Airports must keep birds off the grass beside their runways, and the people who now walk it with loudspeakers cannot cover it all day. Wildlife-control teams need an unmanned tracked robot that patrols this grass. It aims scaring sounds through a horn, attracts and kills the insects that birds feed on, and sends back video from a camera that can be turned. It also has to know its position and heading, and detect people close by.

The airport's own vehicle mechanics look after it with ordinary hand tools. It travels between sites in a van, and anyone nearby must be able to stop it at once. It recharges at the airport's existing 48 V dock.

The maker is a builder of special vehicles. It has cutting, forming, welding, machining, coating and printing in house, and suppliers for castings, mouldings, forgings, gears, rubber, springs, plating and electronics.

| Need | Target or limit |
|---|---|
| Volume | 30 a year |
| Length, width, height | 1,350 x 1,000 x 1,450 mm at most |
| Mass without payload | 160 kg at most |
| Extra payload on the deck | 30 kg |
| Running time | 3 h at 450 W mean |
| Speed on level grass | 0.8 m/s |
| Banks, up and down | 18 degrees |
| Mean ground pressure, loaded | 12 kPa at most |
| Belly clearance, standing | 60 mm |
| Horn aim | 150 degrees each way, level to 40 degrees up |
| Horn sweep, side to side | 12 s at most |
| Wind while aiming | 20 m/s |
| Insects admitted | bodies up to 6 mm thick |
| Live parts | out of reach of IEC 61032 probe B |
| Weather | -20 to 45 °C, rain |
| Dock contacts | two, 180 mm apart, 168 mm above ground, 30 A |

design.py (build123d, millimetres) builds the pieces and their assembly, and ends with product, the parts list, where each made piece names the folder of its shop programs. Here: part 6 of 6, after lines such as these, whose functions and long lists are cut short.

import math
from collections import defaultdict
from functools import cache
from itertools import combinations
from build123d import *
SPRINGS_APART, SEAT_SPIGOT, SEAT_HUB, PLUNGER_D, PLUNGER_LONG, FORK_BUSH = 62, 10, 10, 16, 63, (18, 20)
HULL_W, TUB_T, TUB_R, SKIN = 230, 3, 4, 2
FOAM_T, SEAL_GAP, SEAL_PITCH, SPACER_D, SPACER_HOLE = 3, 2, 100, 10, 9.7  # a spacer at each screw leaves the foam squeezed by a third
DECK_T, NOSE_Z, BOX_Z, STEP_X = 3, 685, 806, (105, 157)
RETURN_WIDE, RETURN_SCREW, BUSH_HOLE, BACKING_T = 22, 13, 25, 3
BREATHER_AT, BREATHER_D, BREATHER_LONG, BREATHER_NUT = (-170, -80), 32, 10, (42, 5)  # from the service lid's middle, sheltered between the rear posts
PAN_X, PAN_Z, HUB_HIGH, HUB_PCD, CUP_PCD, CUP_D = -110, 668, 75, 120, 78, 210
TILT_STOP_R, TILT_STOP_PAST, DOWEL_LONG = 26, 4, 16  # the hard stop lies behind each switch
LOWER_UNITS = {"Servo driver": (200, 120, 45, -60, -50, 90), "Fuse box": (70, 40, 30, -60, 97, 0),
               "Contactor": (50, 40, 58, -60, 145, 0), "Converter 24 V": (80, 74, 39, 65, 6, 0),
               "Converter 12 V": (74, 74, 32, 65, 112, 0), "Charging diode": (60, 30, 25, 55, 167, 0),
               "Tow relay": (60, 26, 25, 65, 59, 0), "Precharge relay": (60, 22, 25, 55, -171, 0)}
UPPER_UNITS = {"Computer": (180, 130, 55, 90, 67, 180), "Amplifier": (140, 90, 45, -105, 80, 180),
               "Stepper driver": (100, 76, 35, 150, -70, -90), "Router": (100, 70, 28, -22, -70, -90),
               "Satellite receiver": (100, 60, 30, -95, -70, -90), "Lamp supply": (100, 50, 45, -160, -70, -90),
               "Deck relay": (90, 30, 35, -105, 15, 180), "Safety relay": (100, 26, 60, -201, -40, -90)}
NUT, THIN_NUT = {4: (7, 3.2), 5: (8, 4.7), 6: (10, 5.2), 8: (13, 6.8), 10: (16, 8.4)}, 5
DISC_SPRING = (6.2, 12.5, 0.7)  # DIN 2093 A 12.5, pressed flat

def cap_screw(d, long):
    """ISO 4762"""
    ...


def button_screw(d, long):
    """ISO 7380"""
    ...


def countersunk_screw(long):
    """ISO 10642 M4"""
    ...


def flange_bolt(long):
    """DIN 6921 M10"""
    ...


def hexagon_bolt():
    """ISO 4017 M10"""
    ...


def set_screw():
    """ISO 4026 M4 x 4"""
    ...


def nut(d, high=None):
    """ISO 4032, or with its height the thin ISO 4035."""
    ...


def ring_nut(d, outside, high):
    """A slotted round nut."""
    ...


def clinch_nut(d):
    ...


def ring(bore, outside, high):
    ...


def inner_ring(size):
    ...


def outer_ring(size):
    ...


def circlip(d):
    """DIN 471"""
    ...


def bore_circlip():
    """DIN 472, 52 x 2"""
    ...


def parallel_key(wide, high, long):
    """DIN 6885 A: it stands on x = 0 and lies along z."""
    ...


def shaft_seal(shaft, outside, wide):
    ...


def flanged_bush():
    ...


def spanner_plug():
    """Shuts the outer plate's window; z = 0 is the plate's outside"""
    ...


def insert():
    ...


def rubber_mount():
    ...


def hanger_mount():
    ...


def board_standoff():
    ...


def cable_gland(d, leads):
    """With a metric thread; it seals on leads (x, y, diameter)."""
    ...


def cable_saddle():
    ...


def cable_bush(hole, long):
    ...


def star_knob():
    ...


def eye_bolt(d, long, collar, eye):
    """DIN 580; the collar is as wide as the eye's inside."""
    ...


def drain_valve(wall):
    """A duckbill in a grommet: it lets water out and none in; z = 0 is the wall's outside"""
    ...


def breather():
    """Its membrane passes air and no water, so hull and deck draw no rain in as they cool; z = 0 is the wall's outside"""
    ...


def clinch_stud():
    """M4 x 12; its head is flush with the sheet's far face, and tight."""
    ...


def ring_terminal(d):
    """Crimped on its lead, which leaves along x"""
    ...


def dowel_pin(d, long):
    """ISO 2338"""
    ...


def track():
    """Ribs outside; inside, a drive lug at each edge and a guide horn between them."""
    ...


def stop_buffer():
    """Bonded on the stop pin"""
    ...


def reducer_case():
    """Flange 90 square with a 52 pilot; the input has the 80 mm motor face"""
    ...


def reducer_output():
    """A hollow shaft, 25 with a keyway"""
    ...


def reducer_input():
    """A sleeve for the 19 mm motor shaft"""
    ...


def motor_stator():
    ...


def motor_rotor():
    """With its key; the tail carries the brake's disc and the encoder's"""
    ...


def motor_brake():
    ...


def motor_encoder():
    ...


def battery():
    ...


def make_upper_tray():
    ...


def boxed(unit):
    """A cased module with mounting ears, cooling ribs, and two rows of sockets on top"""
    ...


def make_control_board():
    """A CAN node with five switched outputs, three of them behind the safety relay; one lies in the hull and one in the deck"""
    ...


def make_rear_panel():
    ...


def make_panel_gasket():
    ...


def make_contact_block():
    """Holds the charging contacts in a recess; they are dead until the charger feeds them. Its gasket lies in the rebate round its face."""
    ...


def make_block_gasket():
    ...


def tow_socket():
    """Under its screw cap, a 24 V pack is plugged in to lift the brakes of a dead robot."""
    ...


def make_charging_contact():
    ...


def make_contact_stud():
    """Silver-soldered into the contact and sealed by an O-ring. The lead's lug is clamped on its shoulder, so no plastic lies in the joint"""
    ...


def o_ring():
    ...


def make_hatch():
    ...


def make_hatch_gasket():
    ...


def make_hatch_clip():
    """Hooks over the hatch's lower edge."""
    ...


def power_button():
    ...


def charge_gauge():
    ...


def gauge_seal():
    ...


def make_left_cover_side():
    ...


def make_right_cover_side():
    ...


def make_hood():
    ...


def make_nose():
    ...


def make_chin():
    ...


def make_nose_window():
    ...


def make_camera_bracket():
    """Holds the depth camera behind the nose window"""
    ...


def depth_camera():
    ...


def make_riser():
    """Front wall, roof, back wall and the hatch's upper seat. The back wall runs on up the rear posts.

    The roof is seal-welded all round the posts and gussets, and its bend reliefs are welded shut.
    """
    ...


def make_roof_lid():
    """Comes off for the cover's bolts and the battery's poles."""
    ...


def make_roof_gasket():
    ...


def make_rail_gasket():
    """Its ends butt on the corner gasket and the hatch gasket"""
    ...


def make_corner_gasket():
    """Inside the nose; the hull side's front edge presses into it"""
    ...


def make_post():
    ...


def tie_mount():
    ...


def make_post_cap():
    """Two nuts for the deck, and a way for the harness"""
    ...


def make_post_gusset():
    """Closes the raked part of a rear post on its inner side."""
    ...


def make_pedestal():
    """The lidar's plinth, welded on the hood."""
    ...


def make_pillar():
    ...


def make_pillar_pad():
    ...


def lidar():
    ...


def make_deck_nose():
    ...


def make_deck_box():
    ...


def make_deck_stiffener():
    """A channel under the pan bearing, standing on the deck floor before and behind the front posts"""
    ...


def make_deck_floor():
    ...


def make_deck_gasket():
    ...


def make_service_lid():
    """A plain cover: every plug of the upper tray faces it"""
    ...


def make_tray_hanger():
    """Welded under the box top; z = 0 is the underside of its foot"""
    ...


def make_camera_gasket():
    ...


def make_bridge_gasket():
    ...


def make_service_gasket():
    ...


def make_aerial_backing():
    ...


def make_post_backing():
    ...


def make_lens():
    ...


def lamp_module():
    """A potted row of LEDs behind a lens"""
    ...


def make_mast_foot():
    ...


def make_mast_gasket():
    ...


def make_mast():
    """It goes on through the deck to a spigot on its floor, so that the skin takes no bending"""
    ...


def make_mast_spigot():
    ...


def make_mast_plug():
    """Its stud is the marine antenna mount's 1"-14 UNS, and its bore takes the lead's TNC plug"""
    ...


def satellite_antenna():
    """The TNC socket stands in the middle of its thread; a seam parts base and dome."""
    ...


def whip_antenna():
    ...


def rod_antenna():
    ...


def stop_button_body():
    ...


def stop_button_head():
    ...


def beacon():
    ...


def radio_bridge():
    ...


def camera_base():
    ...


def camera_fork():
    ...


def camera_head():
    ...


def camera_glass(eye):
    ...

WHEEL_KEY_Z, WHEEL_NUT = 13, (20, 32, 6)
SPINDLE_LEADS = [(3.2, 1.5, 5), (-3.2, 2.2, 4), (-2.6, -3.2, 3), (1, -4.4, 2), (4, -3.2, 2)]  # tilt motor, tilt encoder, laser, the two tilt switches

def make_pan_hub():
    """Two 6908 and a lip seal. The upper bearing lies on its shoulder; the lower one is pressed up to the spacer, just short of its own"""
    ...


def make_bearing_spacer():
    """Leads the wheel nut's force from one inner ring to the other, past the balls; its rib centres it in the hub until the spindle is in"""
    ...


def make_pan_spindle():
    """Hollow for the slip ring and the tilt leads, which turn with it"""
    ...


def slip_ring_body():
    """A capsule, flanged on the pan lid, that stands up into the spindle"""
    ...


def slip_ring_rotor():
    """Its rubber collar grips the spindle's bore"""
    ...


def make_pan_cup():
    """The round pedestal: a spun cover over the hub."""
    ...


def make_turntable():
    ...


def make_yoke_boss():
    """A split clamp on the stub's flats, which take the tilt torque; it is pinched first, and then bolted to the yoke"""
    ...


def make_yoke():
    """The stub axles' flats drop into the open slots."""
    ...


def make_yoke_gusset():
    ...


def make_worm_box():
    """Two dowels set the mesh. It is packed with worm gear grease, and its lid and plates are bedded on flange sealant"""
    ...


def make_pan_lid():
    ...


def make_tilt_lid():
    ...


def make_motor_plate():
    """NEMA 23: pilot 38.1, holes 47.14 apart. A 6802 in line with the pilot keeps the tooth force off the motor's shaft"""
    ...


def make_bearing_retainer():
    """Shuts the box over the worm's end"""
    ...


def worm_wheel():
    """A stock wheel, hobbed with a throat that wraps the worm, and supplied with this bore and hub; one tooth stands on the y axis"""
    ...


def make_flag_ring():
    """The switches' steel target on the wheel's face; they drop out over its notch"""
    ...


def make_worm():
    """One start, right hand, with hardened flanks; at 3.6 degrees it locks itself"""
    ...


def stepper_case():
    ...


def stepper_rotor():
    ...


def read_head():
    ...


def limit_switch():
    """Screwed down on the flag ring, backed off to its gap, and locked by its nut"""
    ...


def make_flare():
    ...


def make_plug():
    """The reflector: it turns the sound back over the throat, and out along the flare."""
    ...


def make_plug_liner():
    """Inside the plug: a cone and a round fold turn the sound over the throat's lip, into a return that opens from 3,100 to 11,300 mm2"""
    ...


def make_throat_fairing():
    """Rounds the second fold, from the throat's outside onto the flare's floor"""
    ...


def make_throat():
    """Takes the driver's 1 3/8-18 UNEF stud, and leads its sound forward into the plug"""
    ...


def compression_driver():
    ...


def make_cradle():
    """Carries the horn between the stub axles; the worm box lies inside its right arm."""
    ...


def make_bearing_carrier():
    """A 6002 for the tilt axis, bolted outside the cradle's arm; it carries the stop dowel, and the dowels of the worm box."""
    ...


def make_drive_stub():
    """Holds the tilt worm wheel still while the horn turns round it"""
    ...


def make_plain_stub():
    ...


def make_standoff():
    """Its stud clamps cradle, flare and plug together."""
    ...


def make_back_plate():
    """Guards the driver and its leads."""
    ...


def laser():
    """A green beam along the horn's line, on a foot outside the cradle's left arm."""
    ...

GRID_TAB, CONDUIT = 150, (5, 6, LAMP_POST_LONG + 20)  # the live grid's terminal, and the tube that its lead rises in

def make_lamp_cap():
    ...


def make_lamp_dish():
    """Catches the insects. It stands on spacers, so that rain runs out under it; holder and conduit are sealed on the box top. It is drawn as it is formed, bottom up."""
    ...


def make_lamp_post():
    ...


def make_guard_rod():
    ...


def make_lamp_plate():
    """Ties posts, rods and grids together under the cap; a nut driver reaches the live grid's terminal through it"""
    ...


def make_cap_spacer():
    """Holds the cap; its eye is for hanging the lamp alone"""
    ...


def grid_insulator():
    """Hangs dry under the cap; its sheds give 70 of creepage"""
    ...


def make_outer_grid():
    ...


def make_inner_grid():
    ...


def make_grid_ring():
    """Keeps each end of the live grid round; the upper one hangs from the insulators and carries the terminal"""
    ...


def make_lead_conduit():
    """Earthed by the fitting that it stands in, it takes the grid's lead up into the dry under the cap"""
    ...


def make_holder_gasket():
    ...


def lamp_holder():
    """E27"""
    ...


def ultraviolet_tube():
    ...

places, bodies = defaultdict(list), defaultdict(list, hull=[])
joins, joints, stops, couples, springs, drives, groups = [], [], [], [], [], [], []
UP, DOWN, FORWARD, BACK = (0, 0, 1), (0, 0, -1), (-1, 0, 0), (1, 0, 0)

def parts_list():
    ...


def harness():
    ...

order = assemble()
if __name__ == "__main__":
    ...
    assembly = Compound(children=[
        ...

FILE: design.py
        *[at * piece for piece in [make_control_board()] for at in places["Control board"]],  # Control board
        *[at * piece for piece in [make_contact_block()] for at in places["Contact block"]],  # Contact block
        *[at * piece for piece in [make_charging_contact()] for at in places["Charging contact"]],  # Charging contact
        *[at * piece for piece in [make_contact_stud()] for at in places["Contact stud"]],  # Contact stud
        *[at * piece for piece in [make_block_gasket()] for at in places["Block gasket"]],  # Block gasket
        *[at * piece for piece in [make_rear_panel()] for at in places["Rear panel"]],  # Rear panel
        *[at * piece for piece in [make_panel_gasket()] for at in places["Panel gasket"]],  # Panel gasket
        *[at * piece for piece in [make_hood()] for at in places["Hood"]],  # Hood
        *[at * piece for piece in [make_pedestal()] for at in places["Pedestal"]],  # Pedestal
        *[at * piece for piece in [make_nose()] for at in places["Nose"]],  # Nose
        *[at * piece for piece in [make_chin()] for at in places["Chin"]],  # Chin
        *[at * piece for piece in [make_camera_bracket()] for at in places["Camera bracket"]],  # Camera bracket
        *[at * piece for piece in [make_left_cover_side()] for at in places["Left cover side"]],  # Left cover side
        *[at * piece for piece in [make_post()] for at in places["Post"]],  # Post
        *[at * piece for piece in [make_post_cap()] for at in places["Post cap"]],  # Post cap
        *[at * piece for piece in [make_post_gusset()] for at in places["Post gusset"]],  # Post gusset
        *[at * piece for piece in [make_riser()] for at in places["Riser"]],  # Riser
        *[at * piece for piece in [make_right_cover_side()] for at in places["Right cover side"]],  # Right cover side
        *[at * piece for piece in [make_nose_window()] for at in places["Nose window"]],  # Nose window
        *[at * piece for piece in [make_pillar()] for at in places["Pillar"]],  # Pillar
        *[at * piece for piece in [make_rail_gasket()] for at in places["Rail gasket"]],  # Rail gasket
        *[at * piece for piece in [make_corner_gasket()] for at in places["Corner gasket"]],  # Corner gasket
        *[at * piece for piece in [make_roof_gasket()] for at in places["Roof gasket"]],  # Roof gasket
        *[at * piece for piece in [make_roof_lid()] for at in places["Roof lid"]],  # Roof lid
        *[at * piece for piece in [make_hatch_gasket()] for at in places["Hatch gasket"]],  # Hatch gasket
        *[at * piece for piece in [make_hatch()] for at in places["Hatch"]],  # Hatch
        *[at * piece for piece in [make_hatch_clip()] for at in places["Hatch clip"]],  # Hatch clip
        *[at * piece for piece in [make_deck_floor()] for at in places["Deck floor"]],  # Deck floor
        *[at * piece for piece in [make_mast_spigot()] for at in places["Mast spigot"]],  # Mast spigot
        *[at * piece for piece in [make_pillar_pad()] for at in places["Pillar pad"]],  # Pillar pad
        *[at * piece for piece in [make_deck_gasket()] for at in places["Deck gasket"]],  # Deck gasket
        *[at * piece for piece in [make_deck_nose()] for at in places["Deck nose"]],  # Deck nose
        *[at * piece for piece in [make_deck_box()] for at in places["Deck box"]],  # Deck box
        *[at * piece for piece in [make_tray_hanger()] for at in places["Tray hanger"]],  # Tray hanger
        *[at * piece for piece in [make_deck_stiffener()] for at in places["Deck stiffener"]],  # Deck stiffener
        *[at * piece for piece in [make_lens()] for at in places["Clear lens"]],  # Clear lens
        *[at * piece for piece in [make_lens()] for at in places["Red lens"]],  # Red lens
        *[at * piece for piece in [make_pan_hub()] for at in places["Pan hub"]],  # Pan hub
        *[at * piece for piece in [make_bearing_spacer()] for at in places["Bearing spacer"]],  # Bearing spacer
        *[at * piece for piece in [make_pan_cup()] for at in places["Pan cup"]],  # Pan cup
        *[at * piece for piece in [make_pan_spindle()] for at in places["Pan spindle"]],  # Pan spindle
        *[at * piece for piece in [make_worm_box()] for at in places["Worm box"]],  # Worm box
        *[at * piece for piece in [make_flag_ring()] for at in places["Flag ring"]],  # Flag ring
        *[at * piece for piece in [make_worm()] for at in places["Worm"]],  # Worm
        *[at * piece for piece in [make_bearing_retainer()] for at in places["Bearing retainer"]],  # Bearing retainer
        *[at * piece for piece in [make_motor_plate()] for at in places["Motor plate"]],  # Motor plate
        *[at * piece for piece in [make_pan_lid()] for at in places["Pan lid"]],  # Pan lid
        *[at * piece for piece in [make_lamp_dish()] for at in places["Lamp dish"]],  # Lamp dish
        *[at * piece for piece in [make_inner_grid()] for at in places["Inner grid"]],  # Inner grid
        *[at * piece for piece in [make_grid_ring()] for at in places["Grid ring"]],  # Grid ring
        *[at * piece for piece in [make_lead_conduit()] for at in places["Lead conduit"]],  # Lead conduit
        *[at * piece for piece in [make_outer_grid()] for at in places["Outer grid"]],  # Outer grid
        *[at * piece for piece in [make_lamp_post()] for at in places["Lamp post"]],  # Lamp post
        *[at * piece for piece in [make_post_backing()] for at in places["Post backing"]],  # Post backing
        *[at * piece for piece in [make_lamp_plate()] for at in places["Lamp plate"]],  # Lamp plate
        *[at * piece for piece in [make_guard_rod()] for at in places["Guard rod"]],  # Guard rod
        *[at * piece for piece in [make_cap_spacer()] for at in places["Cap spacer"]],  # Cap spacer
        *[at * piece for piece in [make_lamp_cap()] for at in places["Lamp cap"]],  # Lamp cap
        *[at * piece for piece in [make_mast_gasket()] for at in places["Mast gasket"]],  # Mast gasket
        *[at * piece for piece in [make_holder_gasket()] for at in places["Holder gasket"]],  # Holder gasket
        *[at * piece for piece in [make_bridge_gasket()] for at in places["Bridge gasket"]],  # Bridge gasket
        *[at * piece for piece in [make_camera_gasket()] for at in places["Camera gasket"]],  # Camera gasket
        *[at * piece for piece in [make_mast()] for at in places["Mast"]],  # Mast
        *[at * piece for piece in [make_mast_foot()] for at in places["Mast foot"]],  # Mast foot
        *[at * piece for piece in [make_mast_plug()] for at in places["Mast plug"]],  # Mast plug
        *[at * piece for piece in [make_aerial_backing()] for at in places["Aerial backing"]],  # Aerial backing
        *[at * piece for piece in [make_service_lid()] for at in places["Service lid"]],  # Service lid
        *[at * piece for piece in [make_service_gasket()] for at in places["Service gasket"]],  # Service gasket
        *[at * piece for piece in [make_upper_tray()] for at in places["Upper tray"]],  # Upper tray
        *[at * piece for piece in [make_turntable()] for at in places["Turntable"]],  # Turntable
        *[at * piece for piece in [make_yoke()] for at in places["Yoke"]],  # Yoke
        *[at * piece for piece in [make_yoke_gusset()] for at in places["Yoke gusset"]],  # Yoke gusset
        *[at * piece for piece in [make_yoke_boss()] for at in places["Yoke boss"]],  # Yoke boss
        *[at * piece for piece in [make_cradle()] for at in places["Cradle"]],  # Cradle
        *[at * piece for piece in [make_bearing_carrier()] for at in places["Bearing carrier"]],  # Bearing carrier
        *[at * piece for piece in [make_plain_stub()] for at in places["Plain stub"]],  # Plain stub
        *[at * piece for piece in [make_drive_stub()] for at in places["Drive stub"]],  # Drive stub
        *[at * piece for piece in [make_tilt_lid()] for at in places["Tilt lid"]],  # Tilt lid
        *[at * piece for piece in [make_plug()] for at in places["Plug"]],  # Plug
        *[at * piece for piece in [make_plug_liner()] for at in places["Plug liner"]],  # Plug liner
        *[at * piece for piece in [make_throat_fairing()] for at in places["Throat fairing"]],  # Throat fairing
        *[at * piece for piece in [make_flare()] for at in places["Flare"]],  # Flare
        *[at * piece for piece in [make_standoff()] for at in places["Standoff"]],  # Standoff
        *[at * piece for piece in [make_throat()] for at in places["Throat"]],  # Throat
        *[at * piece for piece in [make_back_plate()] for at in places["Back plate"]],  # Back plate
        *[at * piece for piece in [flanged_bush()] for at in places["Pivot bush"]],  # Pivot bush
        *[at * piece for piece in [ring(PLUNGER_D + 0.1, *FORK_BUSH)] for at in places["Fork bush"]],  # Fork bush
        *[at * piece for piece in [circlip(20)] for at in places["Circlip 20"]],  # Circlip 20
        *[at * piece for piece in [flange_bolt(20)] for at in places["Flange bolt M10x20"]],  # Flange bolt M10x20
        *[at * piece for piece in [flange_bolt(30)] for at in places["Flange bolt M10x30"]],  # Flange bolt M10x30
        *[at * piece for piece in [spanner_plug()] for at in places["Spanner plug"]],  # Spanner plug
        *[at * piece for piece in [stop_buffer()] for at in places["Stop buffer"]],  # Stop buffer
        *[at * piece for piece in [bore_circlip()] for at in places["Circlip 52"]],  # Circlip 52
        *[at * piece for piece in [shaft_seal(35, 47, 7)] for at in places["Drive seal"]],  # Drive seal
        *[at * piece for piece in [parallel_key(8, 7, 32)] for at in places["Key 8x7x32"]],  # Key 8x7x32
        *[at * piece for piece in [reducer_case()] for at in places["Reducer case"]],  # Reducer case
        *[at * piece for piece in [reducer_output()] for at in places["Reducer output"]],  # Reducer output
        *[at * piece for piece in [reducer_input()] for at in places["Reducer input"]],  # Reducer input
        *[at * piece for piece in [motor_stator()] for at in places["Motor stator"]],  # Motor stator
        *[at * piece for piece in [motor_rotor()] for at in places["Motor rotor"]],  # Motor rotor
        *[at * piece for piece in [motor_brake()] for at in places["Motor brake"]],  # Motor brake
        *[at * piece for piece in [motor_encoder()] for at in places["Motor encoder"]],  # Motor encoder
        *[at * piece for piece in [flange_bolt(60)] for at in places["Flange bolt M10x60"]],  # Flange bolt M10x60
        *[at * piece for piece in [track()] for at in places["Track"]],  # Track
        *[at * piece for piece in [rubber_mount()] for at in places["Rubber mount"]],  # Rubber mount
        *[at * piece for piece in [hanger_mount()] for at in places["Hanger mount"]],  # Hanger mount
        *[at * piece for piece in [battery()] for at in places["Battery"]],  # Battery
        *[at * piece for piece in [boxed(LOWER_UNITS["Servo driver"])] for at in places["Servo driver"]],  # Servo driver
        *[at * piece for piece in [boxed(LOWER_UNITS["Fuse box"])] for at in places["Fuse box"]],  # Fuse box
        *[at * piece for piece in [boxed(LOWER_UNITS["Contactor"])] for at in places["Contactor"]],  # Contactor
        *[at * piece for piece in [boxed(LOWER_UNITS["Converter 24 V"])] for at in places["Converter 24 V"]],  # Converter 24 V
        *[at * piece for piece in [boxed(LOWER_UNITS["Converter 12 V"])] for at in places["Converter 12 V"]],  # Converter 12 V
        *[at * piece for piece in [boxed(LOWER_UNITS["Charging diode"])] for at in places["Charging diode"]],  # Charging diode
        *[at * piece for piece in [boxed(LOWER_UNITS["Precharge relay"])] for at in places["Precharge relay"]],  # Precharge relay
        *[at * piece for piece in [boxed(LOWER_UNITS["Tow relay"])] for at in places["Tow relay"]],  # Tow relay
        *[at * piece for piece in [board_standoff()] for at in places["Board standoff"]],  # Board standoff
        *[at * piece for piece in [ring(5.3, SPACER_D, SEAL_GAP)] for at in places["Gasket spacer"]],  # Gasket spacer
        *[at * piece for piece in [depth_camera()] for at in places["Depth camera"]],  # Depth camera
        *[at * piece for piece in [lidar()] for at in places["Lidar"]],  # Lidar
        *[at * piece for piece in [power_button()] for at in places["Power button"]],  # Power button
        *[at * piece for piece in [ring_nut(22, 30, 4)] for at in places["Ring nut M22"]],  # Ring nut M22
        *[at * piece for piece in [charge_gauge()] for at in places["Charge gauge"]],  # Charge gauge
        *[at * piece for piece in [gauge_seal()] for at in places["Gauge seal"]],  # Gauge seal
        *[at * piece for piece in [ring(22.1, 26, 1)] for at in places["Button seal"]],  # Button seal
        *[at * piece for piece in [cable_bush(BUSH_HOLE, 8)] for at in places["Cable bush 25"]],  # Cable bush 25
        *[at * piece for piece in [lamp_module()] for at in places["Lamp module"]],  # Lamp module
        *[at * piece for piece in [inner_ring("6908")] for at in places["Bearing 6908 inner ring"]],  # Bearing 6908 inner ring
        *[at * piece for piece in [outer_ring("6908")] for at in places["Bearing 6908 outer ring"]],  # Bearing 6908 outer ring
        *[at * piece for piece in [shaft_seal(45, 62, 8)] for at in places["Pan seal"]],  # Pan seal
        *[at * piece for piece in [parallel_key(6, 6, 14)] for at in places["Key 6x6x14"]],  # Key 6x6x14
        *[at * piece for piece in [worm_wheel()] for at in places["Worm wheel"]],  # Worm wheel
        *[at * piece for piece in [ring_nut(*WHEEL_NUT)] for at in places["Lock nut KM4"]],  # Lock nut KM4
        *[at * piece for piece in [ring(40, 56, 3)] for at in places["Magnet ring"]],  # Magnet ring
        *[at * piece for piece in [slip_ring_body()] for at in places["Slip ring body"]],  # Slip ring body
        *[at * piece for piece in [slip_ring_rotor()] for at in places["Slip ring rotor"]],  # Slip ring rotor
        *[at * piece for piece in [circlip(10)] for at in places["Circlip 10"]],  # Circlip 10
        *[at * piece for piece in [stepper_case()] for at in places["Stepper case"]],  # Stepper case
        *[at * piece for piece in [stepper_rotor()] for at in places["Stepper rotor"]],  # Stepper rotor
        *[at * piece for piece in [cable_bush(16, 3)] for at in places["Cable bush 16"]],  # Cable bush 16
        *[at * piece for piece in [read_head()] for at in places["Read head"]],  # Read head
        *[at * piece for piece in [limit_switch()] for at in places["Limit switch"]],  # Limit switch
        *[at * piece for piece in [camera_base()] for at in places["Camera base"]],  # Camera base
        *[at * piece for piece in [camera_fork()] for at in places["Camera fork"]],  # Camera fork
        *[at * piece for piece in [camera_head()] for at in places["Camera head"]],  # Camera head
        *[at * piece for piece in [camera_glass(0)] for at in places["Camera window"]],  # Camera window
        *[at * piece for piece in [camera_glass(1)] for at in places["Camera lamp"]],  # Camera lamp
        *[at * piece for piece in [cable_bush(12, 3.5)] for at in places["Cable bush 12"]],  # Cable bush 12
        *[at * piece for piece in [lamp_holder()] for at in places["Lamp holder"]],  # Lamp holder
        *[at * piece for piece in [grid_insulator()] for at in places["Grid insulator"]],  # Grid insulator
        *[at * piece for piece in [cable_gland(12, [(0, 0, CONDUIT[1] - 0.2)])] for at in places["Conduit fitting"]],  # Conduit fitting
        *[at * piece for piece in [ring_nut(12, 18, 3)] for at in places["Ring nut M12"]],  # Ring nut M12
        *[at * piece for piece in [ultraviolet_tube()] for at in places["Ultraviolet tube"]],  # Ultraviolet tube
        *[at * piece for piece in [eye_bolt(8, 13, 20, 36)] for at in places["Eye bolt"]],  # Eye bolt
        *[at * piece for piece in [eye_bolt(10, 17, 25, 45)] for at in places["Tow eye"]],  # Tow eye
        *[at * piece for piece in [tow_socket()] for at in places["Tow socket"]],  # Tow socket
        *[at * piece for piece in [o_ring()] for at in places["Stud seal"]],  # Stud seal
        *[at * piece for piece in [ring(*DISC_SPRING)] for at in places["Disc spring"]],  # Disc spring
        *[at * piece for piece in [ring_terminal(4)] for at in places["Ring terminal M4"]],  # Ring terminal M4
        *[at * piece for piece in [ring_terminal(6)] for at in places["Ring terminal M6"]],  # Ring terminal M6
        *[at * piece for piece in [drain_valve(SKIN)] for at in places["Lid drain"]],  # Lid drain
        *[at * piece for piece in [drain_valve(TUB_T)] for at in places["Floor drain"]],  # Floor drain
        *[at * piece for piece in [breather()] for at in places["Breather"]],  # Breather
        *[at * piece for piece in [ring_nut(BREATHER_D, *BREATHER_NUT)] for at in places["Ring nut M32"]],  # Ring nut M32
        *[at * piece for piece in [satellite_antenna()] for at in places["Satellite antenna"]],  # Satellite antenna
        *[at * piece for piece in [rod_antenna()] for at in places["Rod antenna"]],  # Rod antenna
        *[at * piece for piece in [whip_antenna()] for at in places["Whip antenna"]],  # Whip antenna
        *[at * piece for piece in [ring_nut(16, 23, 4)] for at in places["Ring nut M16"]],  # Ring nut M16
        *[at * piece for piece in [stop_button_body()] for at in places["Stop button body"]],  # Stop button body
        *[at * piece for piece in [stop_button_head()] for at in places["Stop button head"]],  # Stop button head
        *[at * piece for piece in [beacon()] for at in places["Beacon"]],  # Beacon
        *[at * piece for piece in [radio_bridge()] for at in places["Radio bridge"]],  # Radio bridge
        *[at * piece for piece in [cable_gland(16, [(0, 0, 7)])] for at in places["Cable gland M16"]],  # Cable gland M16
        *[at * piece for piece in [boxed(UPPER_UNITS["Computer"])] for at in places["Computer"]],  # Computer
        *[at * piece for piece in [boxed(UPPER_UNITS["Amplifier"])] for at in places["Amplifier"]],  # Amplifier
        *[at * piece for piece in [boxed(UPPER_UNITS["Stepper driver"])] for at in places["Stepper driver"]],  # Stepper driver
        *[at * piece for piece in [boxed(UPPER_UNITS["Router"])] for at in places["Router"]],  # Router
        *[at * piece for piece in [boxed(UPPER_UNITS["Satellite receiver"])] for at in places["Satellite receiver"]],  # Satellite receiver
        *[at * piece for piece in [boxed(UPPER_UNITS["Lamp supply"])] for at in places["Lamp supply"]],  # Lamp supply
        *[at * piece for piece in [boxed(UPPER_UNITS["Deck relay"])] for at in places["Deck relay"]],  # Deck relay
        *[at * piece for piece in [boxed(UPPER_UNITS["Safety relay"])] for at in places["Safety relay"]],  # Safety relay
        *[at * piece for piece in [cable_saddle()] for at in places["Cable saddle"]],  # Cable saddle
        *[at * piece for piece in [tie_mount()] for at in places["Tie mount"]],  # Tie mount
        *[at * piece for piece in [cable_gland(20, SPINDLE_LEADS)] for at in places["Cable gland M20"]],  # Cable gland M20
        *[at * piece for piece in [compression_driver()] for at in places["Compression driver"]],  # Compression driver
        *[at * piece for piece in [laser()] for at in places["Laser"]],  # Laser
        *[at * piece for piece in [star_knob()] for at in places["Star knob"]],  # Star knob
        *[at * piece for piece in [inner_ring("6002")] for at in places["Bearing 6002 inner ring"]],  # Bearing 6002 inner ring
        *[at * piece for piece in [outer_ring("6002")] for at in places["Bearing 6002 outer ring"]],  # Bearing 6002 outer ring
        *[at * piece for piece in [inner_ring("6004")] for at in places["Bearing 6004 inner ring"]],  # Bearing 6004 inner ring
        *[at * piece for piece in [outer_ring("6004")] for at in places["Bearing 6004 outer ring"]],  # Bearing 6004 outer ring
        *[at * piece for piece in [inner_ring("6000")] for at in places["Bearing 6000 inner ring"]],  # Bearing 6000 inner ring
        *[at * piece for piece in [outer_ring("6000")] for at in places["Bearing 6000 outer ring"]],  # Bearing 6000 outer ring
        *[at * piece for piece in [inner_ring("6802")] for at in places["Bearing 6802 inner ring"]],  # Bearing 6802 inner ring
        *[at * piece for piece in [outer_ring("6802")] for at in places["Bearing 6802 outer ring"]],  # Bearing 6802 outer ring
        *[at * piece for piece in [inner_ring("6205")] for at in places["Bearing 6205 inner ring"]],  # Bearing 6205 inner ring
        *[at * piece for piece in [outer_ring("6205")] for at in places["Bearing 6205 outer ring"]],  # Bearing 6205 outer ring
        *[at * piece for piece in [button_screw(3, 12)] for at in places["Button screw M3x12"]],  # Button screw M3x12
        *[at * piece for piece in [button_screw(3, 6)] for at in places["Button screw M3x6"]],  # Button screw M3x6
        *[at * piece for piece in [button_screw(3, 8)] for at in places["Button screw M3x8"]],  # Button screw M3x8
        *[at * piece for piece in [button_screw(4, 10)] for at in places["Button screw M4x10"]],  # Button screw M4x10
        *[at * piece for piece in [button_screw(4, 10)] for at in places["White screw"]],  # White screw
        *[at * piece for piece in [button_screw(4, 12)] for at in places["Button screw M4x12"]],  # Button screw M4x12
        *[at * piece for piece in [button_screw(4, 8)] for at in places["Button screw M4x8"]],  # Button screw M4x8
        *[at * piece for piece in [button_screw(5, 10)] for at in places["Button screw M5x10"]],  # Button screw M5x10
        *[at * piece for piece in [button_screw(5, 12)] for at in places["Button screw M5x12"]],  # Button screw M5x12
        *[at * piece for piece in [button_screw(6, 10)] for at in places["Button screw M6x10"]],  # Button screw M6x10
        *[at * piece for piece in [button_screw(6, 12)] for at in places["Button screw M6x12"]],  # Button screw M6x12
        *[at * piece for piece in [cap_screw(10, 45)] for at in places["Cap screw M10x45"]],  # Cap screw M10x45
        *[at * piece for piece in [cap_screw(4, 10)] for at in places["Cap screw M4x10"]],  # Cap screw M4x10
        *[at * piece for piece in [cap_screw(4, 25)] for at in places["Cap screw M4x25"]],  # Cap screw M4x25
        *[at * piece for piece in [cap_screw(4, 8)] for at in places["Cap screw M4x8"]],  # Cap screw M4x8
        *[at * piece for piece in [cap_screw(5, 10)] for at in places["Cap screw M5x10"]],  # Cap screw M5x10
        *[at * piece for piece in [cap_screw(5, 12)] for at in places["Cap screw M5x12"]],  # Cap screw M5x12
        *[at * piece for piece in [cap_screw(5, 16)] for at in places["Cap screw M5x16"]],  # Cap screw M5x16
        *[at * piece for piece in [cap_screw(5, 20)] for at in places["Cap screw M5x20"]],  # Cap screw M5x20
        *[at * piece for piece in [cap_screw(6, 12)] for at in places["Cap screw M6x12"]],  # Cap screw M6x12
        *[at * piece for piece in [cap_screw(6, 20)] for at in places["Cap screw M6x20"]],  # Cap screw M6x20
        *[at * piece for piece in [cap_screw(6, 25)] for at in places["Cap screw M6x25"]],  # Cap screw M6x25
        *[at * piece for piece in [cap_screw(6, 40)] for at in places["Cap screw M6x40"]],  # Cap screw M6x40
        *[at * piece for piece in [cap_screw(6, 8)] for at in places["Cap screw M6x8"]],  # Cap screw M6x8
        *[at * piece for piece in [cap_screw(8, 16)] for at in places["Cap screw M8x16"]],  # Cap screw M8x16
        *[at * piece for piece in [cap_screw(8, 25)] for at in places["Cap screw M8x25"]],  # Cap screw M8x25
        *[at * piece for piece in [clinch_nut(3)] for at in places["Clinch nut M3"]],  # Clinch nut M3
        *[at * piece for piece in [clinch_nut(4)] for at in places["Clinch nut M4"]],  # Clinch nut M4
        *[at * piece for piece in [clinch_nut(5)] for at in places["Clinch nut M5"]],  # Clinch nut M5
        *[at * piece for piece in [clinch_nut(6)] for at in places["Clinch nut M6"]],  # Clinch nut M6
        *[at * piece for piece in [clinch_stud()] for at in places["Dish stud"]],  # Dish stud
        *[at * piece for piece in [countersunk_screw(10)] for at in places["Countersunk screw M4x10"]],  # Countersunk screw M4x10
        *[at * piece for piece in [countersunk_screw(12)] for at in places["Countersunk screw M4x12"]],  # Countersunk screw M4x12
        *[at * piece for piece in [countersunk_screw(16)] for at in places["Countersunk screw M4x16"]],  # Countersunk screw M4x16
        *[at * piece for piece in [insert()] for at in places["Insert M5"]],  # Insert M5
        *[at * piece for piece in [nut(4)] for at in places["Nut M4"]],  # Nut M4
        *[at * piece for piece in [nut(5)] for at in places["Nut M5"]],  # Nut M5
        *[at * piece for piece in [nut(6)] for at in places["Nut M6"]],  # Nut M6
        *[at * piece for piece in [nut(8)] for at in places["Nut M8"]],  # Nut M8
        *[at * piece for piece in [nut(10)] for at in places["Nut M10"]],  # Nut M10
        *[at * piece for piece in [set_screw()] for at in places["Set screw M4x4"]],  # Set screw M4x4
        *[at * piece for piece in [dowel_pin(6, 14)] for at in places["Stop dowel"]],  # Stop dowel
        *[at * piece for piece in [dowel_pin(6, 14)] for at in places["Anchor dowel"]],  # Anchor dowel
        *[at * piece for piece in [dowel_pin(4, DOWEL_LONG)] for at in places["Box dowel"]],  # Box dowel
        *[at * piece for piece in [dowel_pin(6, DOWEL_LONG)] for at in places["Tilt stop dowel"]],  # Tilt stop dowel
        *[at * piece for piece in [hexagon_bolt()] for at in places["Tension screw"]],  # Tension screw
        *[at * piece for piece in [nut(10, THIN_NUT)] for at in places["Thin nut M10"]],  # Thin nut M10
    ])
    product = {
        "name": "Tracked airport bird deterrent robot",
        "yearly": 30,
        "pieces": parts_list(),
        "bodies": dict(bodies),
        "joins": joins,
        "joints": joints,
        "stops": stops,
        "couples": couples,
        "springs": springs,
        "drives": drives,
        "rolls": {"along": list(FORWARD), "wheels": []},
        "tools": [{"on": "Deck nose-1", "at": [PAN_X, 0, NOSE_Z], "payload_kg": 30}],
        # Low-voltage cables have two cores or more, except the single battery and charging leads. The power button (grey 3) wakes the battery's protection board, which feeds the gauge.
        # 48 V, 60 A fuse: battery, fuse box (red 7) and contactor to the servo driver; the return is black 7. A 20 A fuse feeds the converters.
        # The precharge relay (red 3) bridges the contactor through 47 ohm, 1.1 A, until the driver reports its link full; only then does the contactor close.
        # Charging, 40 A fuse: the plus contact reaches the fuse box through the diode (red 5), so that the bare contacts are dead off the charger.
        # 24 V, 20 A, from its converter: lower board, and through the fuses of the deck relay (red 8, left rear post) upper board, amplifier and stepper driver.
        # 12 V, 10 A, from its converter: computer, router, satellite receiver, and through the computer camera, lidar, depth camera and radio bridge (yellow 7, left rear post).
        # CAN (purple): the link between the two boards is the trunk, with 120 ohm on each board; servo driver, battery, computer and stepper driver hang on it unterminated.
        # Track motors: servo driver, 30 A peak each (orange 9); their encoders and Hall sensors: its feedback inputs (green 6).
        # Lower board: output 1 lifts both brakes through the tow relay (blue 4), 2 closes the precharge relay, 3 holds the contactor, whose auxiliary contact is its feedback input,
        # and 4 resets the safety relay through the contactor's mirror contact (yellow 3 and 4). 24 V on the tow socket (blue 3) turns the tow relay over, and lifts both brakes.
        # Upper board: output 1 lamp supply, 2 deck relay, 3 laser (green 3, through the slip ring), 4 beacon, 5 warning lamps.
        # Stop buttons: each NC contact of the left one has its own lead (yellow 3) to one channel of the safety relay (fed from the upper board's fuse, red 4), and another on to the right one's, in series; a short, a welded contact or a welded contactor locks it out.
        # Two of its contacts feed the driver's two safe-torque-off inputs directly (yellow 4, right rear post). The other two feed outputs 1 to 3 of one board each (red 4): contactor, brakes, pan, tilt, horn, lamp and laser.
        # Its signal contact (grey 3) makes both boards open their low-side switches too, and a rail that stays live then bars the reset. Outputs 4 and 5 are always fed: a stopped robot keeps its lights.
        # Pan and tilt motors: stepper driver, 2.8 A each (black 5); encoders (5 V) and limit switches (24 V, grey 2): its inputs; the tilt leads pass the slip ring, two ways to a motor wire.
        # Horn: amplifier (white 7), 49 V peak from its step-up stage. Lamp tube (black 5) and inner grid (red 4): lamp supply; its other pole is bonded to deck, cage and outer grid (green 3).
        # The live grid lies behind the earthed one, out of a finger's reach; it is limited to 9 mA (IEC 60335-2-59), trips on a lasting current, and is off while the lidar sees anyone near.
        # Satellite, rod and whip antennas: coaxial leads to receiver and router.
        "cables": harness(),

        # Screws in metal that have no lock nut take medium threadlocker; drive housings, tow eyes, lidar, post caps, pan hub, worm box lids and lamp posts are bedded on flange sealant.
        # The hatch opens on the fuse box and the lower board, the service lid on every plug and screw of the upper tray, and an outer plate on its belt and wheels.
        # For battery and gearmotors the cover is hoisted off with the whole deck on it, by lifting points still to be worked out: six leads unplug at the lower tray, and a ratchet reaches the eight bolts under the roof lid.
        "order": order,
        "show": [
            {"move": {"roll": 480, "left track": 360, "right track": 360, "camera pan": 60}, "seconds": 1.5},
            {"move": {"pan": 90, "tilt": -35, "camera pan": 140, "camera tilt": 35}, "seconds": 1.5},
            {"light": True, "seconds": 0.5},
            {"move": {"pan": -90, "tilt": -5, "camera pan": -30, "camera tilt": 50}, "seconds": 1.5},
            {"move": {"roll": 0, "left track": 0, "right track": 0, "pan": 0, "tilt": 0, "camera pan": 0, "camera tilt": 0}, "seconds": 1.5},
        ],
        "carries": [{"on": ["Deck nose-1"], "newtons": 300}],
        "spec": {"grams": 130000, "size": [1220, 864, 1300], "volts": 48, "watts": 450, "run_hours": 3, "hot": {"Battery-1": 15}},
    }
